Our welding customers keep asking for a floor-standing six-axis robot arm for arc welding, machine tending and light handling. I want to build 1,500 a year, and the arm without its cabinet should cost us no more than 9,000 euros to make. It has to carry 6 kg, with the load's centre up to 60 mm ahead of the tool face and 60 mm off its axis. The cells are already laid out, so the reach is fixed: 1,373 mm from the waist axis to the wrist centre. Many customers will also put a wire feeder of up to 12 kg on the elbow.

The three main axes need at least 130°/s and the wrist axes 350°/s. The waist must turn ±150°, the forearm roll ±170° and the wrist bend ±120°. I want it back on a taught point within ±0.1 mm, approached from one side as in ISO 9283. Keep the arm under 155 kg so the usual lifting gear will do. It bolts down with four M16 on a 260 mm square, and tools fit ISO 9409-1-40-4-M6. Our cabinet gives three-phase 200 V at 1 kW on average. The shop has air at 6 bar, and we need two switched lines at the tool.

These shops are full of dust, spatter and oil mist, so keep that out of the electrics. When the power goes, the arm must hold its pose with full load, and it must still know where it is after a month unplugged. If the control ever runs away, something solid has to stop the three main axes before cables tear, even if the drive keeps pushing. That can be a cheap part we replace afterwards.

**Design reasoning**

**What the reach and the loads ask**

With the shoulder 150 mm ahead of the waist axis, a 600 mm upper arm, and a wrist centre 615 mm forward and 100 mm above the elbow, the reach is 150 + 600 + √(615² + 100²) = 1,373 mm. The 100 mm offset lifts the roll axis clear of the elbow motor, so leads can enter the forearm from behind.

Stretched level, the load hangs at worst 600 + 623 + √(160² + 60²) = 1,394 mm from the shoulder: 6 × 9.81 × 1.394 = 82 N m. With estimated links (upper arm 20 kg, elbow 17, forearm 11, wrist 4) the shoulder needs about 395 N m, or 475 N m with the feeder. The elbow needs about 126 N m. At the wrist, 6 × 9.81 × √(0.16² + 0.06²) = 10 N m, and its own weight adds about 1.

**Where the motors and the harness go**

| Choice | Alternative | Why it loses |
|---|---|---|
| Hollow waist reducer, motor beside it | Motor on the axis, harness outside | Round the 120 mm table radius, 300° of travel pays out 0.63 m of loop. Through the centre the harness only twists |
| Upper arm on one side of shoulder and elbow | Fork round each joint | Adds a bearing and an aligned bore at each joint. The shoulder reducer's bearings take 1,666 N m of tilt; 70 kg hung even 100 mm off them would give 69 |
| Wrist motors near their joints | Three motors behind the elbow, nested shafts, bevel gears | Long nested shafts and bevel pairs to shim cost more. The price is leads that cross the bend axis |
| Spur gears for roll and bend | Two more strain wave units | Bought units cost more. The price is backlash |

**Torque, axis by axis**

| Axis | Static need, N m | Motor, N m × ratio | Rated / peak, N m | Brake holds, N m |
|---|---|---|---|---|
| Waist | none | 4 × 158 | 490 / 1,225 | 1,263 |
| Shoulder | 395; 475 with feeder | 4 × 153 | 412 / 1,029 | 1,224 |
| Elbow | 126 | 1 × 161 | 135 / 412 | 322 |
| Roll | 11 | 1 × 60.7 | 40 / 100 | 121 |
| Bend | 11 | 0.65 × 59.7 | 25 / 60 | 39 |
| Twist | 3.5 | 0.65 × 50 | 16 / 34 | 32 |

The waist has only inertia to move, about 60 kg m² stretched. It reaches 130°/s in 2.27 × 60 / 490 = 0.28 s at its rating. Cycloidal reducers with their own main bearings carry the first three axes. One strain wave unit with a crossed roller bearing carries the tool. Three motor sizes serve six axes.

**Backlash that reaches the tool**

The bend train's play is 0.04/40 + 0.04/(41.5 × 4.71) + 0.06/(42 × 15.6) = 1.3 mrad, or 0.13 mm at the flange, 100 mm out. The roll train adds up to 0.09 mm when the wrist is bent square. Nitriding moves the teeth little, so these flanks need no grinding and mesh with only 0.04 to 0.06 mm of play. The load keeps the flanks in contact, except where its moment changes sign.

The forearm rolls on two 40 × 62 × 12 angular contact bearings, 32 mm between middles. An overhung moment of about 73 N m loads each with 73 / 0.032 = 2.3 kN, against a static rating of 11.7 kN.

**Stopping a runaway**

Steel pins in polyurethane sleeves stop the shoulder and elbow. At peak torque, with the level arm's weight on top, the shoulder pin takes (1,029 + 475) / 0.116 = 13.0 kN. That acts 15 mm above its seat and puts about 480 MPa into the 16 mm neck, where tempered 42CrMo4 of this size yields at about 750. The elbow pin takes (412 + 126) / 0.097 = 5.5 kN, 12 mm above its seat, which puts about 510 MPa into its 11 mm neck. A solid steel block stops the waist, where peak torque gives about 9.9 kN. A bent 4 mm plate would be cheaper, but I estimate that it yields at 4 kN and folds at 7, so it cannot hold a drive that keeps pushing. The block takes the 9.9 kN 42.5 mm above its 12 mm foot. That puts about 210 MPa into its root, where S355 stands 335, and pulls the farther M10 screw with 6.3 kN. The turret's lug, 32 mm long and 22 mm thick, bears about 50 MPa.

At full speed the stretched arm brings 0.5 × 60 × 2.62² = 206 J to the waist's block, and the motor's rotor adds its share. The block bends at about 28 kN, which pulls the screw with 18 kN and puts about 140 MPa into the lug. The arm's share alone bends it by 206 / (28 − 9.9) = 11 mm. It still stands in the lug's way then, and is renewed.

**Materials and processes at 1,500 a year**

| Pieces | Material | Process | What it asks or gives |
|---|---|---|---|
| Base | Cast iron | Sand cast, milled | It stands still, and the mass limit allows it |
| Turret, upper arm, elbow and roll bearing housings, forearm, covers, wrist body | Aluminium A356, T6 | Sand cast, milled | Cores form the harness rooms; draft and rounded edges. Die-casting tools would be spread over too few arms |
| Wrist adapter | Aluminium 6061-T6 | Milled from plate | A plain block, no pattern |
| Waist gears | 16MnCr5 | Hobbed, case-hardened | 0.12 mm backlash allows for quenching |
| Roll and bend gears | 31CrMoV9 | Hobbed, nitrided | Seats ground, flanks left |
| Spindle, tool flange, stop pins | 42CrMo4 | Turned | Tempered bar, no later hardening |
| Brackets and plates | S355, DC01 | Laser cut, some bent | No press tools |
| Waist stop | S355 | Milled from bar | One solid piece, which bends before it breaks |
| Encoder caps, end covers | PBT-GF30 | Injection moulded | 6,000 caps a year share one mould |
| Battery lid, pipe bush | ABS, PA6 | Injection moulded | Ribs and lip in one shot |
| Gaskets | Gasket paper, NBR | Die cut | Flat joints |
| Cable pipe, inner spacer, bearing cap | C45 | Turned | Round, and lightly stressed |
| Seal track | 16MnCr5 | Turned, case-hardened, ground | A seal's lip runs on it |
| Lead tube | Aluminium 6061-T6 | Sawn | Drawn tube, cut to length |
| Encoder boards | FR4 | Etched, placed | Four alike |

Motors, reducers, bearings, seals, connectors, valve and screws are bought.

**Leads and air**

Fifteen leads leave one base connector and rise through a 34 mm pipe in the waist. At shoulder and elbow the harness runs along the axis, so it twists there and keeps its length. Four wrist leads and an earth wire pass the roll spindle's 19 mm bore. The twist motor's leads leave the wrist on the bend axis and lie in a one-turn coil under the cable cover, which flexes as the wrist bends.

Air passes through the harness to a valve on the elbow. Two 6 mm hoses run on outside the forearm and loop round its nose. This keeps air out of the spindle, but the hoses need slack when the forearm rolls. A tool that stands more than about 30 mm off the flange swings the loop ahead of it. A load centred 60 mm ahead always does, so the loop must be led clear of the tool's sweep, and its slack worked out again.

Four D cells feed the turn counters at about 0.1 mA, so a month takes 720 h × 0.1 mA = 72 mAh, of the 12,000 or more that an LR20 holds.

**Building and servicing it**

1. Fit the cable pipe, waist reducer and stop to the base, then lower the turret on.
2. Add the waist motor, shoulder reducer, upper arm, shoulder motor and elbow.
3. Build the forearm and wrist on a bench, and join them to the elbow.
4. Fit the remaining motors, lay the finished leads and close the covers.
5. Grease the gear rooms and set the axes on their witness marks.

With the arm propped, each of the four larger motors comes off from outside after its plugs and four flange screws. The bend motor comes out once the cable cover and the socket plate are off.

**Against the brief**

| Target | Verdict |
|---|---|
| 6 kg, load centre 60 / 60 mm | Not shown yet: on estimated link masses, margins are thin, with 395 of 412 N m at the shoulder and 126 of 135 at the elbow. Both have to be worked out from the drawn pieces' masses before the drives are settled |
| Reach 1,373 mm | Met |
| 12 kg on the elbow | Missed if held stretched level: 475 N m against 412 rated. It fits once the arm is about 30° off level. A tall feeder can also use up the elbow's margin. The valve plate and air tee take the shelf's threads, so a feeder still needs a mounting of its own. The shoulder needs a heavier, dearer reducer rated well above 475 N m, since the link masses are estimates; the turret's ring, the arm's hub, the stop pin, the motor and the elbow's drive have to be worked out to suit it and the tallest feeder. The elbow housing needs further threads for the feeder, with the air tube and the valve's lead moved off the shelf |
| 130 and 350°/s | Met: 150, 157, 170; 400, 400, 520°/s. The large motors then turn at about their 4,000 rpm, the others at 4,560 of 5,000 at most |
| Waist ±150°, bend ±120° | Met for gears and leads: ±170° and ±140°. Bend missed with the air hoses: as they lie, they are in the way of a load centred 60 mm ahead. Bending a long tool past them is to be tested once they are moved |
| Roll ±170° | ±190° for gears and leads; with air hoses, to be tested |
| ±0.1 mm | To be tested, above all where the wrist load reverses. There the bend play spans 1.3 × 0.16 = 0.21 mm at a load centre 160 mm out, wider than the whole band, so the last bend pair must mesh with less play |
| Under 155 kg | Met as drawn: 138 kg calculated. To be worked out again with the heavier shoulder reducer and its castings |
| Floor bolts, tool face | Met: four 18 mm holes on a 260 mm square; four M6 on a 40 mm circle, with a 25 mm recess and a 6 mm pin hole |
| 200 V | Met: all six motors are 200 V types |
| 1 kW average | To be tested on a real cycle |
| Two air lines at 6 bar | Switching met: a double 3/2 valve switches each line by itself, where a 5/2 valve would only switch them in turn. It needs two 24 V outputs from the cabinet. One side is normally open, so a gripper shut by that line keeps its air when the power goes. The hoses' way to the tool is not settled until their loop is moved |
| Dust, spatter and oil mist | Gaskets, lip seals and lead inserts fitted; to be tested, no sealing class claimed. The base is still open: its connector plate, battery holder, battery lid and foot need gaskets, and its cable pipe a seal round the leads, to keep mist off the fuse, distributor and contacts |
| Holds its pose without power | Met by calculation on every axis |
| Position after a month | To be tested; the cells have ample charge |
| Solid stops | The shoulder and elbow pins hold peak torque and weight by calculation, and the waist's block holds peak torque; the castings round them and a full-speed crash are to be tested |
| 9,000 euros | Not costed; to be worked out before release. Sand castings, spur gears, a single strain wave unit and shared motor sizes serve it |

**Still to be drawn**

The model below lacks:

- Stronger shoulder reducer with ring, hub, stop pin, motor and elbow drive to suit it and the tallest feeder, feeder threads on a cleared shelf, hose loop clear of the tool, last bend pair with less play, seals for the base: each holds up release

design.py (build123d, millimetres) builds the pieces and their assembly, and ends with product, the parts list, where each made piece names the folder of its shop programs. Its other words: bodies: what moves as one, the first standing still; joins: how the copies of a body hold; joints: a tree, each at 0 in the pose drawn; couples: gears, screws, belts and cables; cables: drawn only; order: each copy with the way it comes from, and how far; show: about six seconds of the product at work; stands: false if it is held, hung or bolted down; mounted: what a wall, door or bench holds; yearly: how many are made in a year; spec: the ratings, loads, sizes and flows of such a product; drives: what moves each axis; tools: tool points with their payload; tolerances: datums, sizes and fits that matter, by piece. Part 1 of 6:

FILE: design.py
import math
from collections import namedtuple
from functools import cache

from build123d import *


SHOULDER_X, SHOULDER_Z = 150, 450
UPPER_ARM, ELBOW_OFFSET, FOREARM, FLANGE_X = 600, 100, 615, 100
BASE_TURN = -3
POSE = {"waist": -87, "shoulder": 13, "elbow": -5, "roll": 90, "bend": -95, "twist": 0}
TRAVEL = {"waist": (-170, 170), "shoulder": (-90, 160), "elbow": (-81, 234), "roll": (-190, 190), "bend": (-140, 140), "twist": (-360, 360)}

# Workshop practice
DRAFT, STOCK, LEAD_IN, SHEET_CORNER = 1.5, 3, 0.5, 3
EDGE_BREAK, CAST_EDGE = 0.3, 0.8  # the chamfer that the rims of milled faces get, and the least round on a cast edge
SLIP, PILOT, PRESS = 0.04, 0.02, 0.03  # off a shaft, off an h7 spigot, and on a pressed seat
SNUG, LIGHT = 0.024, 0.008  # the middle of N7 and P9; of k5 and M6, and off a g5 journal
DOWEL_SLIP = 0.03  # on a dowel's hole in the piece that comes off
DOWEL, SMALL_DOWEL = (6, 8), (4, 6)  # diameter, and the depth to which it is pressed in
MARK_WIDTH, MARK_DEPTH = 1, 0.6  # witness marks, which are in line when their axis is at zero
DRILL_POINT = 140
PITCH = {2.5: 0.45, 3: 0.5, 4: 0.7, 5: 0.8, 6: 1, 8: 1.25, 10: 1.5}
CLEARANCE = {2.5: 2.7, 3: 3.4, 4: 4.5, 5: 5.5, 6: 6.6, 8: 9, 10: 11}
HEAD = {2.5: (4.5, 2), 3: (5.5, 2.5), 4: (7, 3), 5: (8.5, 4), 6: (10, 5), 8: (13, 6), 10: (16, 8)}  # ISO 4762: diameter, socket
CORD, GLAND_WIDTH, GLAND_DEPTH = 2, 3, 1.55  # O-rings in a face or under a spigot
O_RINGS = {"Base": 138, "Turret": 188, "Shoulder": 157, "Large": 120, "Elbow": 86, "Medium": 77, "Wrist": 56, "Spindle": 52, "Hub": 42}  # mean diameters
GASKET_T, SEALING_RING_T = 0.5, 1  # oil-proof gasket paper; DIN 7603
RUBBER_T, RUBBER_GAP, RUBBER_GRIP = 1, 0.8, 0.4  # sheet rubber, free and squeezed; a sealing insert's oversize

# Servo motors: IEC-style square flanges 130, 90 and 60
Motor = namedtuple("Motor", "side flange length pilot spigot circle screw shaft shoulder reach key key_length key_at")
LARGE = Motor(130, 12, 153, 110, 5, 145, 8, 14, 30, 58, 5, 20, 44)
MEDIUM = Motor(90, 10, 135, 80, 3, 100, 6, 10, 4, 17, 3, 10, 10.5)
SMALL = Motor(60, 6, 100, 50, 3, 70, 4, 9, 8, 22, 3, 12, 15)
END_COVER, OCTAGON_FLAT = 10, 53
CAP_SKIRT, CAP_HEIGHT, CAP_ACROSS, CAP_FLAT, CAP_WALL, CAP_SCREW, CAP_SOCKET_Z = 8, 30, 73, 34, 2.5, (40, 23), 18.5
CAP_FILLET = CAP_WALL / 2  # in the inside corners of caps and end covers
BOARD_D, BOARD_CIRCLE, BOARD_T, BOARD_Z, BOARD_PLUG_AT, HEAD_PLUG_AT = 58, 46, 1.6, 9, (-19, 0), (3, -21)
SOCKET_THREAD = (10, 0.75)

# The leads' diameters, in the order of the base connector's modules, and the angles at which the wrist's lie in their bundle
LEADS = {"J1 brake": 4, "J1 power": 8, "J2 power": 8, "J2 brake": 4, "J1 encoder": 4, "J3 power": 6, "J4 power": 6, "J2 encoder": 4,
         "J3 encoder": 4, "J4 encoder": 4, "J6 power": 5, "J5 power": 5, "tool": 4, "J6 encoder": 4, "J5 encoder": 4, "earth": 3}
WRIST_LEADS = {"J5 power": 90, "J5 encoder": 162, "J6 power": 18, "J6 encoder": 234, "earth": 306}

# Cycloidal reducers, RV-40E and RV-20E class; sizes along the axis count from the case's seat
Reducer = namedtuple("Reducer", "d flange pilot spigot nose circle screw screws hub length")
SHOULDER_RV = Reducer(190, 24, 160, 14, 33, 175, 8, 16, 135, 48)
ELBOW_RV = Reducer(145, 20, 122, 10, 26, 134, 6, 16, 105, 35)
WAIST_RV = Reducer(222, 47, 182, 6, 47, 204, 10, 9, 150, 53)  # hollow, RV-50C class

# Spur stages: module, teeth of pinion and wheel, the backlash of the pair, the pinion's shift
# The flanks stay as they are hardened, so the backlash allows 0.03 for the bores' positions and, at the waist, 0.05 for the quench.
# The play of the roll and bend gears reaches the flange, so they are nitrided, which takes 0.01; a mesh at a motor has 0.02 more for its pilot.
Stage = namedtuple("Stage", "module pinion wheel backlash shift", defaults=[0])
WAIST_STAGE = Stage(1.5, 20, 97, 0.12)
ROLL_STAGES = Stage(0.8, 14, 118, 0.06, 0.3), Stage(1, 15, 108, 0.04, 0.3)
BEND_STAGES = Stage(1, 22, 84, 0.06), Stage(1, 25, 83, 0.04), Stage(1, 17, 80, 0.04)
WAIST_RATIO, SHOULDER_RATIO, ELBOW_RATIO, TWIST_RATIO = 32.54, 153, 161, 50  # each from input to output, seen from the case, which carries the motor

# Base
FOOT, FOOT_T, FOOT_HOLES, FOOT_HOLE = 300, 20, 260, 18
BASE_TOP, BASE_LEDGE, BASE_R, BASE_WALL, BASE_DECK, BASE_MOUTH = 195, 193, 145, 9, 29, 114  # wall, deck and mouth
PANEL_Y, PANEL_W, PANEL_T, PANEL_Z = -165, 208, 4, (12, 191)
WINDOW_W, WINDOW_Z = 180, (26, 150)
STOP_CIRCLE, STOP_HEIGHT, STOP_T, STOP_SPAN, STOP_Y = 256, 59, 12, 98, (-156, -114)
STOP_POST = [(-13.2, -152, 2), (13.2, -152, 2), (8.5, -122, 2), (-8.5, -122, 2)]  # the waist stop's flanks spread by 9 degrees, so that the turret's lug meets them flat
INLET_AT, BATTERY_AT = (-48, 96), (47, 96)
BATTERY_BOX, LID_DEPTH, LID_WALL, LID_SCREWS = 98, 12, 2.5, 85
PIPE_D, PIPE_BORE, PIPE_FOOT, PIPE_COLLAR, PIPE_TOP = 40, 34, 44, 47, 300
GREASE_ANGLE, GREASE_Z, GREASE_THREAD, GREASE_PLUG = 30, 180, (10, 1), 8  # the waist's grease inlet and drain, in the drum's side; the pump's hose takes the plug's place
GALLERY_D, GALLERY_DEPTH, GALLERY_CIRCLE = 90, 3, 78  # a ring under the reducer, which the inlet feeds

# Turret
TABLE_Z, TABLE_LEDGE, TABLE_TOP, TABLE_R = 245, 262, 290, 120
WAIST_MOTOR_Z, WAIST_MOTOR_ANGLE = 322, 259
WAIST_WHEEL_Z, WAIST_WHEEL_T, SUN_D, SUN_CIRCLE = 264, 12, 74, 63
RING_R, RING_RIM, RING_FRONT, SHOULDER_MOTOR_Y, RING_BACK, RIB_Y, MASTER_PAD_Z, SHOULDER_MARK = 100, 9, -44, -30, 20, 63, 556, 10
GUIDE_SEAT, GUIDE_Y, GUIDE_T, GUIDE_X, GUIDE_W, GUIDE_EYE, GUIDE_EYE_Z = 296, 70, 3, -22, 64, 42, 342
BUSH_SEAT, BUSH_D, BUSH_FLANGE, BUSH_BORE, BUSH_HEIGHT, BUSH_WALL = 294, 46, 52, 32, 13, 2  # the bush over the cable pipe's rim

# Upper arm: z along it from the shoulder
ARM_FACE, ARM_BACK, ARM_PARTING, ARM_WAIST = 75, 125, 95, 124
ARM_HUB_R, ARM_HUB_Y, ARM_HEAD_R = 92, 54, 78
POCKET_DEPTH, CAST_MARKS = 10, [(-50, 428), (46, 442), (-46, 176), (46, 172)]
HUB_FLOOR, TUNNEL_W, TUNNEL_Y, TUNNEL_Z, CORE_HOLE, CORE_HOLE_Z = 96, 86, (91, 119), (112, 503), 32, (245, 370)  # a closed box between two open hubs
SHOULDER_BOLT_Y, ELBOW_BOLT_Y = 93, 101
Stop = namedtuple("Stop", "seat d shank neck height")
SHOULDER_PIN, SHOULDER_STOP = (-30, 112), Stop(67, 28, 22, 16, 27)
ELBOW_PIN_R, ELBOW_STOP, SPARE_STOP_ANGLE = 97, Stop(71, 20, 16, 11, 21), 40
STOP_HEAD, STOP_BEAD, STOP_FLOOR = 2, 0.5, 113  # the bead on a pin's tip, and how deep the pins stand in the arm
HARNESS_COVER_Z, HARNESS_COVER_W, HARNESS_COVER_T = (205, 410), 118, 2
Clip = namedtuple("Clip", "bore r reach")
HARNESS_CLIP, LEAD_CLIP, PAIR_CLIP, CLIP_W, CLIP_TAB = Clip(21, 13.5, 21), Clip(13, 9.5, 17), Clip(9, 6.5, 14), 12, 2
HARNESS_X, CLIP_SEAT, CLIP_Z, ARM_EARTH_AT = 26, 93.5, (90, 530), (-22, 74)

# Elbow housing: x along the forearm from the elbow
ELBOW_MOTOR_Y, ELBOW_WEB_Y, ELBOW_SEAT_Y, ELBOW_PARTING, ELBOW_R, ELBOW_TOP = 20, 25, 48, 36, 78, 178
ROLL_MOTOR_X, ROLL_MOTOR_AT = 95, (-63, 122)
CASE_BACK, CASE_FLOOR, CASE_FRONT, CASE_COVER, CASE_PAD_Y = 89.5, 111, 158, 12, -114
ROLL_FIRST_X, ROLL_SECOND_X = (124, 132), (141, 156)  # the wheels' faces
ROLL_BEARING, ROLL_SPACER, ROLL_HUB_D, ROLL_HUB_END = (40, 62, 12), 20, 76, 228
SPINDLE_X, SPINDLE_BORE, SPINDLE_TAIL, SPINDLE_SEAT, SPINDLE_NUT, SPINDLE_FLANGE, SPINDLE_CIRCLE = 244, 19, 25, 36, 30, 80, 66
LEAD_TUBE_D, LEAD_TUBE_X = 22, (SPINDLE_X - 14, 362)  # it carries the spindle's bore on to the wrist's sealed room
VALVE_PLATE_T, ELBOW_LUG_Y = 5, 67
# The harness crosses the upper arm's plane in the wedge that the arm never sweeps, even with its stop bottomed, and comes back in a lane outside the stop pin's circle
CROSSING, LANE_Y, LANE_X, LANE_Z, HARNESS_WINDOW = (265, 100, 58), 46, 131, 50, (6, 138, 22)

# Forearm: x from the elbow, y along the bend axis toward the cable cover
TUBE_R, TUBE_WALL, TUBE_START = 49, 6, 172
BOX_START, BOX_END, BOX_HALF, NOSE_X, NOSE_HALF = 354, 521, 54, 669, 44
SEAM_Y, CHEEK_IN, CHEEK_FLOOR, CHEEK_OUT, GEAR_COVER_T = 44, -45, -58.5, -79, 11
THROAT_X, THROAT_Y, THROAT_HALF = (320, 400), (-20, 27), 35  # the core between tube and box reaches up under the cover's screws
COVER_TOP, COVER_WALL, COVER_NOSE = 74, 4, 44
COIL_ROOM_R, COIL_FLOOR = 38.5, 56  # the twist motor's leads lie in a coil round the bend axis
BEND_MOTOR_Y, BEND_INNER_Y, BEND_OUTER_Y = -48, (-60.5, -70.5), (-71.5, -77.5)  # the gears' faces
BEND_BEARING, TRUNNION_BEARING, SHAFT_BEARING, IDLER_BEARING = (40, 52, 7), (30, 42, 7), (8, 22, 7), (10, 26, 8)  # each has one pressed and one sliding ring
Wave = namedtuple("Wave", "d bore t high free")  # wave washers, with their heights as fitted and when free
SHAFT_WAVE, IDLER_WAVE, TRUNNION_WAVE = Wave(21.6, 17.8, 0.3, 1.2, 1.85), Wave(25.6, 21.4, 0.3, 1.4, 2.7), Wave(41.6, 35, 0.5, 2, 3.5)
WAVE_BITE, WHEEL_SEAT, SHAFT_KEY = 0.2, 12, 3

# Wrist: x from the wrist centre to the flange
WRIST_BACK, WRIST_FRONT, WRIST_HALF, WRIST_SIDE, ADAPTER_T = -77, 32, 44, 41, 16
TRUNNION_END, TRUNNION_BORE = SEAM_Y + TRUNNION_BEARING[2], 23
TWIST_D, TWIST_FLANGE, TWIST_CIRCLE, TWIST_NOSE, TWIST_HUB, TWIST_LENGTH = 79, 20, 71, 62, 46, 37  # strain wave unit, size 17
TOOL_D, TOOL_RECESS, TOOL_CIRCLE, TOOL_PIN = 50, 25, 40, 6  # ISO 9409-1-40-4-M6


# ---------------------------------------------------------------- Sketches and features
# A side is "+X" to "-Z". Places on it are given in the piece's other two axes, in the order x, y, z.
# An outline is a list of discs (u, v, radius), counter-clockwise, joined by their tangents; a negative radius is a hollow.


def polar(radius, angle, centre=(0, 0)):
    return centre[0] + radius * math.cos(math.radians(angle)), centre[1] + radius * math.sin(math.radians(angle))


def bolt_circle(d, count, first=0, centre=(0, 0)):
    return [polar(d / 2, first + 360 * k / count, centre) for k in range(count)]


def spot(side, level, at=(0, 0)):
    return Vector({"X": (level, *at), "Y": (at[0], level, at[1]), "Z": (*at, level)}[side[1]])


def outward(side):
    return spot(side, int(side[0] + "1"))


def on(side, level, at=(0, 0), turn=0):
    """A place on a face, with z out of the metal."""
    return Plane(spot(side, level, at), spot(side, 0, polar(1, turn)), outward(side)).location


def rounded(corners):
    """The outline of a polygon whose corners (u, v, radius) are rounded."""
    discs = []
    for before, (u, v, r), after in zip([corners[-1], *corners], corners, [*corners[1:], corners[0]]):
        a, b = ((Vector(p[:2]) - Vector(u, v)).normalized() for p in (before, after))
        turn = b.cross(a).Z
        centre = Vector(u, v) + (a + b) * (r / abs(turn))
        discs.append((centre.X, centre.Y, math.copysign(r, turn)))
    return discs


def oblong(u0, u1, v0, v1, r):
    return rounded([(u0, v0, r), (u1, v0, r), (u1, v1, r), (u0, v1, r)])


def square(side, r, centre=(0, 0)):
    return oblong(centre[0] - side / 2, centre[0] + side / 2, centre[1] - side / 2, centre[1] + side / 2, r)


def fourfold(corners, centre=(0, 0)):
    """Corners or places repeated every quarter turn."""
    return [(centre[0] + u * c - v * s, centre[1] + u * s + v * c, *rest) for c, s in ((1, 0), (0, 1), (-1, 0), (0, -1)) for u, v, *rest in corners]


def octagon(across, flat, r, centre=(0, 0)):
    return rounded(fourfold([(across / 2, -flat / 2, r), (across / 2, flat / 2, r)], centre))


def both_halves(lower):
    """Corners or discs below v = 0, with their mirror image."""
    return [*lower, *((u, -v, r) for u, v, r in reversed(lower) if v)]


def grown(discs, by):
    return [(u, v, r + by) for u, v, r in discs]


def arcs(discs):
    """Start, middle, end and radius of the arc that each disc gives to its outline."""
    normals = []
    for a, b in zip(discs, [*discs[1:], discs[0]]):
        lean = math.acos(max(-1, min(1, (a[2] - b[2]) / math.dist(a[:2], b[:2]))))
        normals.append(math.degrees(math.atan2(b[1] - a[1], b[0] - a[0]) - lean))
    found = []
    for (u, v, r), start, end in zip(discs, [normals[-1], *normals], normals):
        sweep_angle = (end - start) % 360 if r > 0 else -((start - end) % 360)
        found.append((*(polar(r, start + sweep_angle * part, (u, v)) for part in (0, 0.5, 1)), r))
    return found


def outline(side, level, discs):
    """The sketch of an outline, laid on a side."""
    with BuildSketch() as sketch:
        if len(discs) == 1:
            with Locations(discs[0][:2]):
                Circle(discs[0][2])
        else:
            bends = arcs(discs)
            with BuildLine():
                for (start, middle, end, _), after in zip(bends, [*bends[1:], bends[0]]):
                    ThreePointArc(start, middle, end)
                    Line(end, after[0])
            make_face()
    plane = {"X": Plane.YZ.offset(level), "Y": Plane.XZ.offset(-level), "Z": Plane.XY.offset(level)}[side[1]]
    face = plane * sketch.face()
    return face if face.normal_at().dot(outward(side)) > 0 else -face


def pad(axis, discs, start, end, draft=DRAFT, edge=0):
    """An outline drawn from start to end along an axis, with draft and a rounded edge at its end."""
    side = ("+" if end > start else "-") + axis
    with BuildPart() as boss:
        extrude(outline(side, start, discs), abs(end - start), dir=outward(side), taper=draft)
        if edge:
            fillet(boss.faces().sort_by(Axis((0, 0, 0), outward(side)))[-1].edges(), edge)
    return boss.part


def slab(axis, discs, low, parting, high, edges=(0, 0), draft=DRAFT):
    """A pad on each side of a parting plane."""
    with BuildPart() as both:
        add(pad(axis, discs, parting, low, draft, edges[0]))
        add(pad(axis, discs, parting, high, draft, edges[1]))
    return both.part


def chamfered(section):
    """The corners (diameter, z) of a turned section; a third size chamfers that corner."""
    points = []
    for before, (d, z, *size), after in zip([section[-1], *section], section, [*section[1:], section[0]]):
        here = Vector(d / 2, z)
        ends = [here + (Vector(p[0] / 2, p[1]) - here).normalized() * size[0] for p in (before, after)] if size else [here]
        points += [(2 * p.X, p.Y) for p in ends]
    return points


def half_section(section):
    """The sketch that a turned piece is revolved from."""
    with BuildSketch(Plane.XZ) as sketch:
        Polygon(*[(d / 2, z) for d, z in chamfered(section)], align=None)
    return sketch.sketch


def turned(section):
    with BuildPart() as piece:
        revolve(half_section(section), Axis.Z)
    return piece.part


def sharp_edges(part, hollow=False, near=lambda p: True):
    """The edges of a casting that are to be rounded, or its hollow ones that are to be filleted."""
    sides = {}
    for face in part.faces():
        for edge in face.edges():
            sides.setdefault(edge, []).append(face)
    found = []
    for edge, faces in sides.items():
        point = edge @ 0.5
        if len(faces) == 2 and near(point):
            a, b = (face.normal_at(point) for face in faces)
            if a.dot(b) < 0.995 and part.is_inside(point + (a - b).normalized() * 0.2) == hollow:
                found.append(edge)
    return found


def blend(casting, boss, r):
    """Adds a boss or rib to the casting that is being built, with a fillet round its foot."""
    add(boss)
    fillet(sharp_edges(casting.part, True, lambda p: boss.distance_to(p) < 0.01), r)


Facing = namedtuple("Facing", "side level discs stock", defaults=[8])  # a machined face within an outline
Bore = namedtuple("Bore", "side level at d depth fit", defaults=[False])  # a fit has a lead-in and a band on the drawing
Gland = namedtuple("Gland", "side level at d")  # an O-ring's groove, by its mean diameter
Mark = namedtuple("Mark", "side level at")  # a witness line between two places
Spigot = namedtuple("Spigot", "side level at d depth around fit", defaults=[False])  # a journal, cut out of a boss
Drilled = namedtuple("Drilled", "side level at d depth")
Reamed = namedtuple("Reamed", "side level at d depth")
Tapped = namedtuple("Tapped", "side level at d depth fine", defaults=[None])  # fine: a pitch other than the coarse one
AXIS = [(0, 0)]


def pilot_hole(cut):
    """Diameter and depth of the drill that goes first."""
    if isinstance(cut, Tapped):
        pitch = cut.fine or PITCH[cut.d]
        return round(cut.d - pitch + 0.01, 1), cut.depth + 2 * pitch
    return (round(cut.d) - 0.2, cut.depth + 1) if isinstance(cut, Reamed) else (cut.d, cut.depth)


def cut_section(cut):
    if isinstance(cut, Gland):
        return [(cut.d - GLAND_WIDTH, 0), (cut.d - GLAND_WIDTH, -GLAND_DEPTH), (cut.d + GLAND_WIDTH, -GLAND_DEPTH), (cut.d + GLAND_WIDTH, 0)]
    if isinstance(cut, Spigot):
        mouth = [(cut.d - 2 * LEAD_IN, 0), (cut.d, -LEAD_IN)] if cut.fit else [(cut.d, 0)]
        return [*mouth, (cut.d, -cut.depth), (cut.around, -cut.depth), (cut.around, 0)]
    if isinstance(cut, Bore):
        mouth = [(cut.d, -LEAD_IN), (cut.d + 2 * LEAD_IN, 0)] if cut.fit else [(cut.d, 0)]
        return [(0, 0), (0, -cut.depth), (cut.d, -cut.depth), *mouth]
    d, depth = pilot_hole(cut)
    step = [] if isinstance(cut, Drilled) else [(d, -cut.depth), (cut.d, -cut.depth)]
    return [(0, 0), (0, -depth - d / 2 / math.tan(math.radians(DRILL_POINT / 2))), (d, -depth), *step, (cut.d, 0)]


def machine(cuts):
    """Takes faces, bores, grooves and holes out of the part that is being built."""
    for cut in cuts:
        if isinstance(cut, Facing):
            extrude(outline(cut.side, cut.level, cut.discs), cut.stock, dir=outward(cut.side), mode=Mode.SUBTRACT)
        elif isinstance(cut, Mark):
            extrude(outline(cut.side, cut.level, [(*at, MARK_WIDTH / 2) for at in cut.at]), MARK_DEPTH, dir=-outward(cut.side), mode=Mode.SUBTRACT)
        else:
            tool = turned(cut_section(cut))
            with Locations(*[on(cut.side, cut.level, at) for at in cut.at]):
                add(tool, mode=Mode.SUBTRACT)


def dowel_hole(side, level, at, size=DOWEL):
    """The hole with which a bought unit slides onto its dowel."""
    return Bore(side, level, [at], size[0] + DOWEL_SLIP, size[1] + 1)


def centres(stage):
    return stage.module * (stage.pinion + stage.wheel) / 2


def ratio(*stages):
    return math.prod(stage.wheel / stage.pinion for stage in stages)


def motor_holes(motor, centre=(0, 0)):
    return bolt_circle(motor.circle, 4, 45, centre)


# ---------------------------------------------------------------- Base
WAIST_SEAT = TABLE_Z - WAIST_RV.length
GALLERY_FLOOR, GREASE_R = WAIST_SEAT - GALLERY_DEPTH, round(BASE_R - (GREASE_Z - GREASE_THREAD[0] / 2) * math.tan(math.radians(DRAFT)), 1)
WAIST_BOLTS = [polar(56, 90 + 120 * k + spread) for k in range(3) for spread in (-22, 0, 22)]
CARRIER_DOWEL, FLOOR_DOWELS = polar(56, 150), [(x, FOOT_HOLES / 2) for x in (-95, 95)]
STOP_HOLES = bolt_circle(STOP_CIRCLE, 12, 255)
PANEL_SCREWS = [(x, z) for x in (-94, 94) for z in (22, 179)]
FLOOR_BOLTS = fourfold([(FOOT_HOLES / 2, FOOT_HOLES / 2)])
AIR_SET_SCREWS = [(96, -138), (96, -124)]
GUIDE_SCREWS = [(GUIDE_X + x, GUIDE_Y - 16) for x in (-20, 20)]
LOWER_GUIDE_AT = (-8, -20)  # a second harness guide hangs under the deck
EARTH_AT, EARTH_SEAT = (45, -65), BASE_TOP - BASE_DECK - 3
BASE_CUTS = [  # the reducer's seat
    Facing("-Z", 0, square(460, 10)),
    Facing("+Z", BASE_TOP, square(460, 10)),
    Bore("+Z", BASE_TOP, AXIS, WAIST_RV.hub, BASE_TOP - WAIST_SEAT, True),
    Bore("+Z", WAIST_SEAT, AXIS, GALLERY_D, GALLERY_DEPTH),
    Bore("+Z", GALLERY_FLOOR, AXIS, PIPE_FOOT, BASE_DECK - GALLERY_DEPTH, True),
    Drilled("+Z", GALLERY_FLOOR, [polar(GALLERY_CIRCLE / 2, GREASE_ANGLE)], 10, GALLERY_FLOOR - GREASE_Z + 5),
    Gland("+Z", WAIST_SEAT, AXIS, O_RINGS["Base"]),
    Tapped("+Z", WAIST_SEAT, WAIST_BOLTS, 10, 17.5),  # blind, since grease stands over them
    Tapped("+Z", BASE_TOP, STOP_HOLES, 10, 15),
    Reamed("+Z", WAIST_SEAT, [CARRIER_DOWEL], *DOWEL),
    Mark("+Z", BASE_TOP, [(0, 114), (0, BASE_R)]),
    Reamed("-Z", 0, FLOOR_DOWELS, 10, 12),
    Drilled("+Z", FOOT_T, FLOOR_BOLTS, FOOT_HOLE, FOOT_T + 1),
    Tapped("-Z", BASE_TOP - BASE_DECK, [(LOWER_GUIDE_AT[0] + x, LOWER_GUIDE_AT[1] - y) for x, y in GUIDE_SCREWS], 5, 11),
    Bore("-Z", EARTH_SEAT - STOCK, [EARTH_AT], 20, STOCK),
    Tapped("-Z", EARTH_SEAT, [EARTH_AT], 5, 9),
    Facing("-Y", PANEL_Y, oblong(-170, 170, -60, 260, 10), 12),
    Tapped("-Y", PANEL_Y, PANEL_SCREWS, 8, 15),
    Tapped("+Z", BASE_LEDGE, AIR_SET_SCREWS, 5, 8.5),
]
GREASE_WAY = [  # x runs out to the inlet, between two groups of bolts
    Drilled("+X", GREASE_R, [(0, GREASE_Z)], 8.5, GREASE_R - GALLERY_CIRCLE / 2),
    Tapped("+X", GREASE_R, [(0, GREASE_Z)], GREASE_THREAD[0], 9, GREASE_THREAD[1]),
]


def base_skin():
    with BuildPart() as skin:
        add(pad("Z", square(FOOT, 20), -STOCK, FOOT_T, edge=2))
        add(pad("Z", [(0, 0, BASE_R), (-122, -105, -14), (-96, -161, 12), (96, -161, 12), (122, -105, -14)], -STOCK, BASE_LEDGE))
        fillet(sharp_edges(skin.part, True), 3)
        add(pad("Z", [(0, 0, BASE_R - 6)], BASE_LEDGE - 1, BASE_TOP + STOCK, 3))
        add(pad("Y", square(500, 10), PANEL_Y - 0.45, PANEL_Y - 20, 0), mode=Mode.SUBTRACT)  # the core forms the connector plate's seat
        fillet(sharp_edges(skin.part, near=lambda p: p.Z > FOOT_T and p.Y < PANEL_Y), 2)
        fillet(sharp_edges(skin.part, near=lambda p: FOOT_T < p.Z < BASE_TOP), CAST_EDGE)
    return skin.part


def base_room():
    """The cored room, which runs out through the foot and the connector window."""
    with BuildPart() as room:
        add(slab("Z", [(0, 0, BASE_R - BASE_WALL - 1)], FOOT_T - 2, FOOT_T + 12, BASE_TOP - BASE_DECK, (8, 10)))
        add(pad("Z", [(0, 0, BASE_MOUTH)], -40, FOOT_T, 0))
        add(pad("Y", oblong(-WINDOW_W / 2, WINDOW_W / 2, *WINDOW_Z, 8), 0, PANEL_Y - 45, 0))
        add(pad("Z", [(*EARTH_AT, 8)], EARTH_SEAT + 4, EARTH_SEAT - 2, 8), mode=Mode.SUBTRACT)  # boss of the earth screw
    return room.part


@cache
def base_casting():
    with BuildPart() as casting:
        add(base_skin())
        add(base_room(), mode=Mode.SUBTRACT)
    return casting.part


def make_base():
    with BuildPart() as base:
        add(base_casting())
        machine(BASE_CUTS)
        with Locations(Rot(0, 0, GREASE_ANGLE)):
            machine(GREASE_WAY)
    return base.part


# ---------------------------------------------------------------- Turret
SHOULDER = (SHOULDER_X, SHOULDER_Z)
WAIST_MOTOR_AT = polar(centres(WAIST_STAGE), WAIST_MOTOR_ANGLE)
CASE_HOLES = bolt_circle(WAIST_RV.circle, WAIST_RV.screws, 1)  # the first lies under the upright, and stays empty
TABLE_BOLTS, SUNK_BOLTS = CASE_HOLES[1:6] + CASE_HOLES[8:], CASE_HOLES[6:8]  # two are sunk under the waist motor
TABLE_DOWEL, SHOULDER_CASE_DOWEL, ELBOW_CASE_DOWEL = polar(WAIST_RV.circle / 2, 61), *(polar(rv.circle / 2, 180 / rv.screws) for rv in (SHOULDER_RV, ELBOW_RV))
LEAD_BRACKET_AT, BRACKET_SCREWS = (-90, 0), (19, 32)
BRACKET_HOLES = [(-138, -20), (-138, 20)]
TABLE_SEAT, FRONT_BOLT_SEAT = TABLE_TOP - 2, [(92, -76.5, 31.5), (125, -135, 31.5)]
WAIST_PILOT_FLOOR = WAIST_MOTOR_Z - LARGE.spigot - 0.1
WAIST_BEARING, WAIST_BEARING_Z = (50, 65, 7), 279
WAIST_PLUG_Y, WAIST_PLUG_AT, SHOULDER_NIPPLE_AT = -127, (WAIST_MOTOR_AT[0], 275), polar(73, 90, SHOULDER)
WAIST_VENT_AT, WAIST_VENT_SEAT = (-58, 25), TABLE_SEAT  # air and old grease leave through the gear room's ceiling
RIB_CLIP_X, RIB_CLIP_AT = 26, (-9, 347)  # the shoulder motor's leads are clipped to the rear rib
RIB_CLIP_THREAD = Tapped("-X", RIB_CLIP_X, [(RIB_CLIP_AT[0] + LEAD_CLIP.reach, RIB_CLIP_AT[1])], 5, 9.3)
BESIDE_THE_RING = [Facing("+Z", WAIST_MOTOR_Z, square(LARGE.side + 1, 5, WAIST_MOTOR_AT)), Facing("+Z", TABLE_SEAT, FRONT_BOLT_SEAT)]
TURRET_CUTS = [  # the seats of motors, reducers, bearing and seal
    Facing("-Z", TABLE_Z, square(420, 10)),
    Bore("-Z", TABLE_Z, AXIS, WAIST_RV.pilot, WAIST_RV.spigot + 0.5, True),
    Bore("-Z", TABLE_Z + WAIST_RV.spigot + 0.5, AXIS, 155, 26.5),
    Bore("-Z", WAIST_BEARING_Z - 1, AXIS, WAIST_BEARING[1], WAIST_BEARING[2] + 1.3, True),
    Bore("-Z", WAIST_BEARING_Z + WAIST_BEARING[2] + 0.3, AXIS, 62, 7.7, True),
    Bore("-Z", BUSH_SEAT, AXIS, BUSH_FLANGE + 1, BUSH_WALL),
    Bore("-Z", BUSH_SEAT + BUSH_WALL, AXIS, BUSH_D, 5, True),
    Gland("-Z", TABLE_Z, AXIS, O_RINGS["Turret"]),
    Drilled("-Z", TABLE_Z, TABLE_BOLTS + SUNK_BOLTS, CLEARANCE[10], 46),
    Reamed("-Z", TABLE_Z, [TABLE_DOWEL], *DOWEL),
    Mark("-Z", TABLE_Z, [(125, 0), (155, 0)]),
    Facing("+Y", RING_BACK, [(*SHOULDER, RING_R - 3)]),
    Bore("+Y", RING_BACK, [SHOULDER], SHOULDER_RV.pilot, SHOULDER_RV.spigot + GLAND_DEPTH, True),
    Tapped("+Y", RING_BACK, bolt_circle(SHOULDER_RV.circle, SHOULDER_RV.screws, 0, SHOULDER), 8, 18),
    Reamed("+Y", RING_BACK, [(SHOULDER_X + SHOULDER_CASE_DOWEL[0], SHOULDER_Z + SHOULDER_CASE_DOWEL[1])], *DOWEL),
    Facing("-Y", SHOULDER_MOTOR_Y, [(*SHOULDER, 85)]),
    Bore("-Y", SHOULDER_MOTOR_Y, [SHOULDER], LARGE.pilot, LARGE.spigot + 2, True),
    Gland("-Y", SHOULDER_MOTOR_Y, [SHOULDER], O_RINGS["Large"]),
    Tapped("-Y", SHOULDER_MOTOR_Y, motor_holes(LARGE, SHOULDER) + bolt_circle(148, 2, 0, SHOULDER), 8, 16),
    Tapped("-Y", SHOULDER_MOTOR_Y, [SHOULDER_NIPPLE_AT], 6, 8),
    Drilled("-Y", SHOULDER_MOTOR_Y, [SHOULDER_NIPPLE_AT], 5, 36),
    Bore("+Z", WAIST_MOTOR_Z, [WAIST_MOTOR_AT], LARGE.pilot, WAIST_MOTOR_Z - WAIST_PILOT_FLOOR, True),
    Bore("+Z", WAIST_PILOT_FLOOR, [WAIST_MOTOR_AT], 36, 62.5),
    Bore("+Z", WAIST_PILOT_FLOOR, SUNK_BOLTS, 18, WAIST_PILOT_FLOOR - TABLE_SEAT),
    Gland("+Z", WAIST_PILOT_FLOOR, [WAIST_MOTOR_AT], O_RINGS["Hub"]),  # keeps the grease from the sunk bolts
    Bore("+Z", TABLE_TOP + 1, [WAIST_VENT_AT], 18, TABLE_TOP + 1 - WAIST_VENT_SEAT),
    Tapped("+Z", WAIST_VENT_SEAT, [WAIST_VENT_AT], 8, 14),
    Gland("+Z", WAIST_MOTOR_Z, [WAIST_MOTOR_AT], O_RINGS["Large"]),
    Tapped("+Z", WAIST_MOTOR_Z, motor_holes(LARGE, WAIST_MOTOR_AT), 8, 17),
    Bore("+Z", TABLE_TOP + 1, TABLE_BOLTS[:-1], 20, TABLE_TOP + 1 - TABLE_SEAT),
    Facing("+Z", GUIDE_SEAT, oblong(GUIDE_X - 60, GUIDE_X + 32, GUIDE_Y - 30, GUIDE_Y + 30, 9)),
    Tapped("+Z", GUIDE_SEAT, GUIDE_SCREWS, 5, 11),
    Tapped("+Z", TABLE_TOP, BRACKET_HOLES, 8, TABLE_TOP - TABLE_LEDGE + 3),  # for a transport bracket
    Facing("-Y", WAIST_PLUG_Y, [(*WAIST_PLUG_AT, 9)], 20),
    Tapped("-Y", WAIST_PLUG_Y, [WAIST_PLUG_AT], 8, 12),
    Drilled("-Y", WAIST_PLUG_Y, [WAIST_PLUG_AT], 6.8, 26),
    Tapped("-Y", WAIST_MOTOR_AT[1] - LARGE.side / 2, [(WAIST_MOTOR_AT[0] + x, WAIST_MOTOR_Z - 7) for x in (-35, 35)], 5, 7),
    Tapped("+Z", MASTER_PAD_Z, [(SHOULDER_X + 18, 6)], 5, 7),
    Mark("+Z", MASTER_PAD_Z, [(SHOULDER_X + SHOULDER_MARK, y) for y in (-6, RING_BACK - 3)]),
    Tapped("+Z", TABLE_TOP, [(LEAD_BRACKET_AT[0] - x, LEAD_BRACKET_AT[1]) for x in BRACKET_SCREWS], 5, 10),
]


def turret_table():
    with BuildPart() as table:
        add(pad("Z", [(0, 0, TABLE_R)], TABLE_Z - STOCK, TABLE_LEDGE + 6, 1))
        deck = [(0, -0.5, TABLE_R + 1), (158, -38, 12), (158, 40, 12), (0, 0.5, TABLE_R + 1), (-128, 62, -16), (-142, 24, 10), (-142, -24, 10), (-128, -62, -16)]
        add(slab("Z", deck, TABLE_LEDGE, TABLE_LEDGE + 8, TABLE_TOP, (CAST_EDGE, 4)))
        add(pad("Z", oblong(100, 152, -11, 11, 4), TABLE_LEDGE + 4, TABLE_Z - 2))  # meets the waist stop a degree past each end of the travel
    return table.part


def turret_upright():
    flanks = [(*SHOULDER, RING_R), (72, 284, 16), (152, 284, 16)]
    with BuildPart() as upright:
        add(slab("Y", flanks, RING_FRONT, 0, RING_BACK + STOCK, (3, 1.5)))
        add(pad("Y", [(*SHOULDER, RING_R - RING_RIM), (72, 282, 7), (151, 282, 7)], RING_FRONT - 1, SHOULDER_MOTOR_Y - 2.5, 3, 3), mode=Mode.SUBTRACT)
        fillet(upright.faces().sort_by(Axis.Y)[0].inner_wires()[0].edges(), 2)
        blend(upright, slab("Y", oblong(SHOULDER_X - 22, SHOULDER_X + 28, 530, MASTER_PAD_Z, 4), -6, 0, RING_BACK - 3, (2, 2)), 3)  # mastering pad
        blend(upright, slab("Y", oblong(28, 61, 275, 402, 6), -6, 0, RIB_Y, (3, 3)), 4)  # the two ribs meet the stop pin just past the shoulder's travel
        add(pad("Y", rounded([(210, 336, 5), (197, 356, 5), (139, 284, 6), (157, 270, 6)]), 0, RIB_Y, edge=2))
        add(pad("X", [(*RIB_CLIP_THREAD.at[0], 7)], RIB_CLIP_X + 4, RIB_CLIP_X, 5))
    return upright.part


def turret_room():
    with BuildPart() as room:
        add(turned([(0, TABLE_Z - 35), (148, TABLE_Z - 35), (148, 275, 4), (38, 275), (38, 320), (0, 320)]))
        add(pad("Y", [(*SHOULDER, 48)], -80, 60, 0))
        add(pad("Y", [(*SHOULDER, SHOULDER_RV.pilot / 2 - STOCK)], 60, RING_BACK - SHOULDER_RV.spigot + 1, 0, 4))
    return room.part


@cache
def turret_casting():
    with BuildPart() as casting:
        add(turret_table())
        blend(casting, pad("Z", [(*WAIST_MOTOR_AT, 61)], WAIST_MOTOR_Z - 8, TABLE_TOP - 6, 12, 4), 2)
        add(pad("Z", [(0, 0, 40)], TABLE_TOP - 6, PIPE_TOP - 1, 8, 3))
        add(turret_upright())
        add(pad("Z", oblong(GUIDE_X - 30, GUIDE_X + 30, GUIDE_Y - 27, GUIDE_Y + 2, 9), TABLE_TOP - 2, GUIDE_SEAT + 2, 5))
        add(pad("Z", octagon(LARGE.side, 112, 5, WAIST_MOTOR_AT), WAIST_MOTOR_Z + STOCK, WAIST_MOTOR_Z - 14, edge=2))
        add(pad("Y", oblong(WAIST_PLUG_AT[0] - 30, WAIST_PLUG_AT[0] + 30, TABLE_LEDGE - 1, 298, 8), -95, WAIST_PLUG_Y - 2, edge=3))
        add(turret_room(), mode=Mode.SUBTRACT)
    return casting.part


def make_turret():
    with BuildPart() as turret:
        add(turret_casting())
        machine([*BESIDE_THE_RING, *TURRET_CUTS, RIB_CLIP_THREAD])
    return turret.part


# ---------------------------------------------------------------- Upper arm
ELBOW = (0, UPPER_ARM)
SHOULDER_BOLTS = [polar(r, 90 + 120 * k + spread) for k in range(3) for r, spread in ((47, -13), (30, 0), (47, 13))]
ELBOW_BOLTS, CLIP_SCREWS = bolt_circle(68, 6), [(HARNESS_X - HARNESS_CLIP.reach, z) for z in CLIP_Z]
SHOULDER_DOWEL, ELBOW_DOWEL = (0, -45), (0, 34)
ELBOW_PIN, SPARE_STOP = polar(ELBOW_PIN_R, 270, ELBOW), polar(ELBOW_PIN_R, 270 - SPARE_STOP_ANGLE, ELBOW)
STOP_SEATS = [SHOULDER_PIN, ELBOW_PIN, SPARE_STOP]
HARNESS_SCREWS = [(x, z) for x in (-52, 52) for z in (HARNESS_COVER_Z[0] + 15, HARNESS_COVER_Z[1] - 15)]
SHOULDER_FACE, ELBOW_FACE = RING_BACK + SHOULDER_RV.length, ELBOW_SEAT_Y + ELBOW_RV.length
HUB_BANK = TUNNEL_W / 2 - 5
HUB_POCKETS = [[(0, 0, 68), (HUB_BANK, TUNNEL_Z[0] - 10, 10), (-HUB_BANK, TUNNEL_Z[0] - 10, 10)], [(*ELBOW, 56), (-HUB_BANK, TUNNEL_Z[1] + 10, 10), (HUB_BANK, TUNNEL_Z[1] + 10, 10)]]
ARM_POCKETS = [
    [(0, 347, 5), (39, 497, 10), (-39, 479, 10)],
    [(-44, 214, 5), (-18, 311, 10), (-45, 403, 5)],
    [(47, 195, 5), (47, 423, 5), (18, 311, 10)],
    [(0, 270, 5), (-7, 176, 28), (-4, 154, 21), (4, 154, 21), (7, 176, 28)],
]
UPPER_ARM_CUTS = [  # the hubs' seats and bolts
    Facing("+Y", ARM_BACK, oblong(-160, 160, -160, 750, 10)),
    Facing("+Y", ARM_FACE - 1, oblong(-45, 45, -120, -ARM_HUB_R - 0.3, 11), 55),  # a flat where the casting's gate was
    Facing("+Y", SHOULDER_BOLT_Y, [(0, 0, 58)]),
    Facing("+Y", ELBOW_BOLT_Y, [(*ELBOW, 46)]),
    Tapped("+Y", ARM_BACK, HARNESS_SCREWS, 5, 10),
    Bore("+Y", CLIP_SEAT + STOCK, [*CLIP_SCREWS, ARM_EARTH_AT], 21, STOCK),
    Tapped("+Y", CLIP_SEAT, [*CLIP_SCREWS, ARM_EARTH_AT], 5, 9.3),
    Tapped("+Y", SHOULDER_BOLT_Y, AXIS, 8, 12),  # the grease outlets lie on the axes
    Drilled("+Y", SHOULDER_BOLT_Y, AXIS, 6.8, 30),
    Tapped("+Y", ELBOW_BOLT_Y, [ELBOW], 8, 21),
    Facing("-Y", ARM_HUB_Y, [(0, 0, 150)]),
    Bore("-Y", ARM_HUB_Y, AXIS, SHOULDER_RV.hub, SHOULDER_FACE - ARM_HUB_Y, True),
    Gland("-Y", SHOULDER_FACE, AXIS, O_RINGS["Large"]),
    Gland("-Y", SHOULDER_FACE, AXIS, O_RINGS["Hub"]),
    Drilled("-Y", SHOULDER_FACE, SHOULDER_BOLTS, CLEARANCE[10], 27),
    Reamed("-Y", SHOULDER_FACE, [SHOULDER_DOWEL], *DOWEL),
    Facing("-Y", ARM_FACE + 2, [(*ELBOW, ARM_HEAD_R + 2)]),
    Bore("-Y", ARM_FACE + 2, [ELBOW], ELBOW_RV.hub, ELBOW_FACE - ARM_FACE - 2, True),
    Gland("-Y", ELBOW_FACE, [ELBOW], O_RINGS["Elbow"]),
    Gland("-Y", ELBOW_FACE, [ELBOW], O_RINGS["Hub"]),
    Drilled("-Y", ELBOW_FACE, [(x, z + UPPER_ARM) for x, z in ELBOW_BOLTS], CLEARANCE[10], 20),
    Reamed("-Y", ELBOW_FACE, [(0, UPPER_ARM + ELBOW_DOWEL[1])], *DOWEL),
    Mark("-Y", ARM_FACE + 2, [(0, UPPER_ARM + r) for r in (66, ARM_HEAD_R)]),
]
STOP_SEAT_CUTS = [
    Facing("-Y", SHOULDER_STOP.seat, oblong(-70, 70, 95, 150, 11)),
    Facing("-Y", SHOULDER_STOP.seat + 1.5, oblong(3, 41, 95.5, 106, 3.5), 1.5),
    Mark("-Y", SHOULDER_STOP.seat + 1.5, [(SHOULDER_MARK, z) for z in (98, 103.5)]),
    Tapped("-Y", SHOULDER_STOP.seat, [(-SHOULDER_PIN[0], SHOULDER_PIN[1] + 3)], 10, 14),
    Bore("-Y", SHOULDER_STOP.seat, [SHOULDER_PIN], SHOULDER_STOP.shank, STOP_FLOOR - SHOULDER_STOP.seat, True),
    Bore("-Y", ELBOW_STOP.seat - 3, [ELBOW_PIN, SPARE_STOP], ELBOW_STOP.d + 1, 3),
    Bore("-Y", ELBOW_STOP.seat, [ELBOW_PIN, SPARE_STOP], ELBOW_STOP.shank, STOP_FLOOR - ELBOW_STOP.seat, True),  # the pin fits either seat
]
STOP_SCREW_HOLES = Drilled("+Y", ARM_BACK + STOCK, STOP_SEATS, CLEARANCE[6], 66)


def arm_tunnel():
    """The cored way of the harness, with the holes in the back through which its core is held."""
    with BuildPart() as tunnel:
        add(pad("Z", oblong(-TUNNEL_W / 2, TUNNEL_W / 2, *TUNNEL_Y, 8), TUNNEL_Z[0] - 51, TUNNEL_Z[1] + 44, 0))
        for z in CORE_HOLE_Z:
            add(pad("Y", [(0, z, CORE_HOLE / 2)], TUNNEL_Y[1] - 1, ARM_BACK + 20, 3))
    return tunnel.part


@cache
def upper_arm_casting():
    sweep_r, back = 300, ARM_BACK + STOCK
    flank = ARM_WAIST / 2 + sweep_r
    shape = [(0, 0, ARM_HUB_R + 2), (flank, 225, -sweep_r), (flank, 462, -sweep_r), (*ELBOW, ARM_HEAD_R), (-flank, 462, -sweep_r), (-flank, 225, -sweep_r)]
    with BuildPart() as arm:
        add(slab("Y", shape, ARM_FACE, ARM_PARTING, back, (4, 6)))
        for pocket in ARM_POCKETS:
            add(pad("Y", pocket, ARM_FACE - 1, ARM_FACE + POCKET_DEPTH, 8, 3), mode=Mode.SUBTRACT)
        add(pad("Y", [(45, 225, 4.5), (45, 412, 4.5)], ARM_FACE + 4, ARM_FACE + POCKET_DEPTH + 4, 6, 2), mode=Mode.SUBTRACT)
        add(pad("Y", [(0, 0, ARM_HUB_R)], ARM_FACE + 6, ARM_HUB_Y - STOCK))
        add(pad("Y", oblong(-47, 47, 60, 128, 12), ARM_FACE + 1, SHOULDER_STOP.seat - 2, 8))
        add(pad("Y", [(*SPARE_STOP, 13), (*polar(ELBOW_PIN_R, 270 - SPARE_STOP_ANGLE / 2, ELBOW), 13), (*ELBOW_PIN, 13), (0, UPPER_ARM - 70, 8),
            (*polar(70, 270 - SPARE_STOP_ANGLE, ELBOW), 8)], ARM_FACE + 12, ELBOW_STOP.seat - 1, 3, 2))
        add(slab("Y", [(*SPARE_STOP, 14)], ARM_FACE + 2, ARM_PARTING, ARM_PARTING + 8, (2, 5)))
        add(pad("Y", [(0, 0, SHOULDER_RV.hub / 2 - STOCK)], ARM_HUB_Y - STOCK - 1, SHOULDER_FACE - STOCK, 3, 4), mode=Mode.SUBTRACT)
        for hub in HUB_POCKETS:
            add(pad("Y", hub, back + 1, HUB_FLOOR, 3, 6), mode=Mode.SUBTRACT)
        add(pad("Y", [(*ELBOW, 45)], HUB_FLOOR - 2, ELBOW_BOLT_Y + STOCK, 5))
        fillet(sharp_edges(arm.part, near=lambda p: math.isclose(p.Y, ARM_FACE) and 125 < p.Z < 510), 2)
        fillet(sharp_edges(arm.part, True), 1.5)
        add(arm_tunnel(), mode=Mode.SUBTRACT)
        for at, r in zip(STOP_SEATS, (19, 15, 14.2)):  # pillars round the stop pins
            add(slab("Y", [(*at, r)], TUNNEL_Y[0] - 3, ARM_PARTING, back))
        for at in (*CLIP_SCREWS, ARM_EARTH_AT):
            add(pad("Y", [(*at, 7)], TUNNEL_Y[0] - 1, CLIP_SEAT + 2, 5))
        for at in CAST_MARKS:
            add(pad("Y", [(*at, 5)], ARM_FACE + 0.5, ARM_FACE - 0.6, 20))
    return arm.part


def make_upper_arm():
    with BuildPart() as arm:
        add(upper_arm_casting())
        machine([STOP_SCREW_HOLES, *UPPER_ARM_CUTS, *STOP_SEAT_CUTS])
    return arm.part


# ---------------------------------------------------------------- Elbow housing
def between_gears(a, to_a, b, to_b):
    """The centre of an idler at the given distances from two axes."""
    span = math.dist(a, b)
    swing = math.acos((to_a**2 + span**2 - to_b**2) / (2 * to_a * span))
    return polar(to_a, math.degrees(math.atan2(b[1] - a[1], b[0] - a[0]) + swing), a)


ROLL_AT = (0, ELBOW_OFFSET)
IDLER_AT = between_gears(ROLL_AT, centres(ROLL_STAGES[1]), ROLL_MOTOR_AT, centres(ROLL_STAGES[0]))
CASE_OUTLINE = [(ELBOW_PARTING, 30, 28), (ELBOW_PARTING, 154, 28), (-66, 166, 13), (-98, 126, 13), (-98, 46, 13), (-76, 19, 13)]
CASE_ROOM = [(*ROLL_AT, 58), (*ROLL_MOTOR_AT, 22), (*IDLER_AT, 52)]
LANE_CORNER = (LANE_Y + 12, LANE_Z - 2, 12)
CASE_SCREWS = [(48, 160), (-8, 169), (-66, 165), (-100, 127), (-80, 16), (-10, 16), (35, 36)]
CASE_DOWELS = [(-83, 146), (20, 22)]
CASE_PAD_HOLES = [(111, z) for z in (52, 95, 138)]
VALVE_SCREWS, TEE_AT = [(104, 5), (128, 5)], (80, 4)
ROLL_NIPPLE_AT, ROLL_PLUG_AT, ELBOW_EARTH_AT = (-88, 54), (-45, 32), (-97, 70)
OUTLET_BRACKET_AT, OUTLET_LEAN = (-56, 151), 52
OUTLET_SCREWS = [polar(along, OUTLET_LEAN, polar(22, OUTLET_LEAN - 90, OUTLET_BRACKET_AT)) for along in (-18, 12)]
LANE_CLIP_AT, LANE_CLIP_Y, ROLL_CLIP_AT, ROLL_CLIP_Y = (52, HARNESS_WINDOW[1]), 43, (32, 88), 19
LANE_CLIP_SCREW, ROLL_CLIP_SCREW = (LANE_CLIP_AT[0], LANE_CLIP_AT[1] - HARNESS_CLIP.reach), (ROLL_CLIP_AT[0], ROLL_CLIP_AT[1] - LEAD_CLIP.reach)
CASE_FACE, ELBOW_NIPPLE_AT = CASE_FRONT - GASKET_T, (0, -54)
IDLER_X = (CASE_FLOOR - 8, CASE_FRONT)  # its bearings' rear faces

ELBOW_CUTS = [  # the gear room and the seats of motors and reducer
    Facing("+X", CASE_FACE, oblong(-180, 130, -60, 250, 10)),
    Bore("+X", CASE_FLOOR + 3, [IDLER_AT], 34, 4),
    Bore("+X", CASE_FLOOR - 1, [IDLER_AT], IDLER_BEARING[1], IDLER_BEARING[2] - 1 + IDLER_WAVE.high, True),
    Bore("+X", CASE_FLOOR + 3, [ROLL_AT], 48, 4),
    Bore("+X", CASE_FLOOR - 1, [ROLL_AT], 40, 8, True),
    Bore("+X", CASE_FLOOR - 9, [ROLL_AT], SPINDLE_TAIL + 3, 14),
    Tapped("+X", CASE_FRONT, CASE_SCREWS, 6, 15),
    Reamed("+X", CASE_FRONT, CASE_DOWELS, 6, 9),
    Facing("+Y", ELBOW_SEAT_Y, [(0, 0, 88)]),
    Bore("+Y", ELBOW_SEAT_Y, AXIS, ELBOW_RV.pilot, ELBOW_RV.spigot + GLAND_DEPTH, True),
    Tapped("+Y", ELBOW_SEAT_Y, bolt_circle(ELBOW_RV.circle, ELBOW_RV.screws), 6, 12),
    Reamed("+Y", ELBOW_SEAT_Y, [ELBOW_CASE_DOWEL], *DOWEL),
    Mark("+Y", ELBOW_SEAT_Y - 1, [(0, ARM_HEAD_R), (0, 96)]),
    Facing("+Y", LANE_CLIP_Y, oblong(LANE_CLIP_AT[0] - 11, LANE_CLIP_AT[0] + 11, LANE_CLIP_SCREW[1] - 11, LANE_CLIP_AT[1] + 13, 7), 3),
    Tapped("+Y", LANE_CLIP_Y, [LANE_CLIP_SCREW], 5, 9.3),
    Facing("-Y", ELBOW_MOTOR_Y, square(99, 11)),
    Bore("-Y", ELBOW_MOTOR_Y, AXIS, MEDIUM.pilot, MEDIUM.spigot + GLAND_DEPTH, True),
    Tapped("-Y", ELBOW_MOTOR_Y, motor_holes(MEDIUM), 6, 11.5),
    Tapped("-Y", ELBOW_WEB_Y, [ELBOW_NIPPLE_AT], 6, 14),
    Bore("-Y", ROLL_CLIP_Y - STOCK, [ROLL_CLIP_SCREW], 20, STOCK),
    Tapped("-Y", ROLL_CLIP_Y, [ROLL_CLIP_SCREW], 5, 9.3),
    Tapped("-Y", ELBOW_WEB_Y, OUTLET_SCREWS, 5, 10.3),
    Facing("-X", ROLL_MOTOR_X, oblong(-140, -16, 73, 210, 11), 9),
    Facing("-X", ROLL_MOTOR_X, oblong(-140, -62, 63, 100, 11), 9),
    Tapped("-X", ROLL_MOTOR_X, [ELBOW_EARTH_AT], 5, 9),
    Bore("-X", ROLL_MOTOR_X, [ROLL_MOTOR_AT], MEDIUM.pilot, MEDIUM.spigot + GLAND_DEPTH, True),
    Bore("-X", ROLL_MOTOR_X + MEDIUM.spigot + GLAND_DEPTH, [ROLL_MOTOR_AT], 26, 15),
    Tapped("-X", ROLL_MOTOR_X, motor_holes(MEDIUM, ROLL_MOTOR_AT), 6, 11.5),
    Bore("-X", CASE_BACK, [ROLL_NIPPLE_AT], 16, ROLL_MOTOR_X - CASE_BACK - 2),
    Tapped("-X", ROLL_MOTOR_X - 2, [ROLL_NIPPLE_AT], 6, 23),
    Facing("-Y", CASE_PAD_Y, oblong(70, 160, 10, 180, 10)),
    Tapped("-Y", CASE_PAD_Y, CASE_PAD_HOLES, 6, 8),
    Facing("+Z", ELBOW_TOP, oblong(-80, 220, -130, 120, 10)),
    Tapped("+Z", ELBOW_TOP, VALVE_SCREWS, 6, 12),
    Tapped("+Z", ELBOW_TOP, [TEE_AT], 5, 12),
]


def elbow_room():
    with BuildPart() as room:
        add(pad("X", CASE_ROOM, CASE_FRONT + 50, CASE_FLOOR, 0, 5))
        add(pad("Y", oblong(CASE_BACK, LANE_X + 6, 0, 200, 5), 70, LANE_Y - 8, 0, 4), mode=Mode.SUBTRACT)  # wall behind the harness's lane
    return room.part


def elbow_skin():
    web = [(0, 0, ELBOW_R), (104, 16, 12), (104, 168, 12), (-16, 168, 12), (-66, 105, 12)]
    between_faces = slab("Y", oblong(CASE_BACK, CASE_FRONT + 5.5, -20, 200, 6), -120, ELBOW_PARTING, 70, draft=1.1)
    with BuildPart() as skin:
        add(pad("X", CASE_OUTLINE, 80, 170, 0))
        add(between_faces, mode=Mode.INTERSECT)
        fillet(sharp_edges(skin.part, near=lambda p: p.X < CASE_FLOOR), 3)
        blend(skin, slab("Y", web, ELBOW_WEB_Y, ELBOW_PARTING, ELBOW_SEAT_Y - 1, (4, 3)), 4)
        add(pad("Y", oblong(-22, 100, 168, ELBOW_TOP + STOCK, 4), ELBOW_PARTING, -12, edge=2))  # shelf for a wire feeder or valves
        add(pad("X", oblong(-109, -40, 100, 168, 8), 80, 115, 0, 3) & between_faces)  # behind the roll motor's flange
        add(pad("Y", oblong(94, 129, 41, 149, 7), -90, CASE_PAD_Y - 2))
        add(pad("Y", [(0, 0, ELBOW_R - 4)], ELBOW_PARTING, ELBOW_SEAT_Y + STOCK))
        add(pad("Y", square(96, 12), ELBOW_PARTING, ELBOW_MOTOR_Y - STOCK))
        add(pad("X", [(LANE_CORNER[0], -20, 12), (90, -20, 12), (90, 105, 12), LANE_CORNER], 120, 170, 0), mode=Mode.SUBTRACT)
        lane = rounded([(108, -20, 6), (LANE_X + 0.5, -20, 6), (LANE_X + 0.5, 156, 10), (0, 156, 6), (0, 102, 6), (58, 102, 12), (82, 42, 6), (108, 36, 8)])
        add(pad("Y", lane, 70, LANE_Y - 1, edge=3), mode=Mode.SUBTRACT)
        lug = rounded([(91, -4, 3), (110, -4, 3), (108, 24, 20), (96, 53, 3), (80, 44.5, 3), (89, 22, 20)])
        add(slab("Y", lug, ELBOW_PARTING - 5, ELBOW_PARTING, ELBOW_LUG_Y, (1.5, 1.5)))  # meets the stop pin just past each end of the elbow's travel
        add(pad("Y", [(*ROLL_CLIP_SCREW, 7.5)], ELBOW_WEB_Y + 1, ROLL_CLIP_Y - 2, 5))
        add(pad("Y", oblong(-18, 10, 169, ELBOW_TOP + 1, 3), -8, -16, edge=1.5))  # pad on the shelf's edge
        foot = outline("-Y", ELBOW_WEB_Y + 3, rounded([(51, -48, 5), (104, 9, 5), (104, 68, 5), (51, 68, 12)]))
        crown = outline("-Y", -50, rounded([(86, 22, 3), (104, 30, 3), (104, 62, 3), (86, 62, 6)]))
        loft([foot, crown], ruled=True)  # gusset
    return skin.part


@cache
def elbow_casting():
    with BuildPart() as casting:
        add(elbow_skin())
        add(elbow_room(), mode=Mode.SUBTRACT)
        for u, v, r in (HARNESS_WINDOW, (0, 0, 28)):
            with Locations(on("+Y", ELBOW_PARTING, (u, v))):
                add(turned([(0, -20), (2 * r + 3, -20), (2 * r, 0), (2 * r + 3, 20), (0, 20)]), mode=Mode.SUBTRACT)
        fillet(sharp_edges(casting.part, near=lambda p: math.dist((p.X, p.Z), HARNESS_WINDOW[:2]) < HARNESS_WINDOW[2] + 1.5 and abs(p.Y - ELBOW_PARTING) > 1), CAST_EDGE)
    return casting.part


def make_elbow_housing():
    with BuildPart() as housing:
        add(elbow_casting())
        machine(ELBOW_CUTS)
    return housing.part


ROLL_COVER_X = CASE_FRONT + CASE_COVER
ROLL_COVER_OUTLINE = [(LANE_Y - 10, 12, 10), (*LANE_CORNER[:2], -12), (*ROLL_AT, 64), *((y, min(z, ELBOW_TOP - 0.5 - r), r) for y, z, r in CASE_OUTLINE[1:])]
ROLL_BEARING_X = CASE_FRONT + 16
ROLL_STACK_END = ROLL_BEARING_X + 2 * ROLL_BEARING[2] + ROLL_SPACER
CARRIER_SCREWS = [(56, ELBOW_OFFSET + z) for z in (-10, 20)]
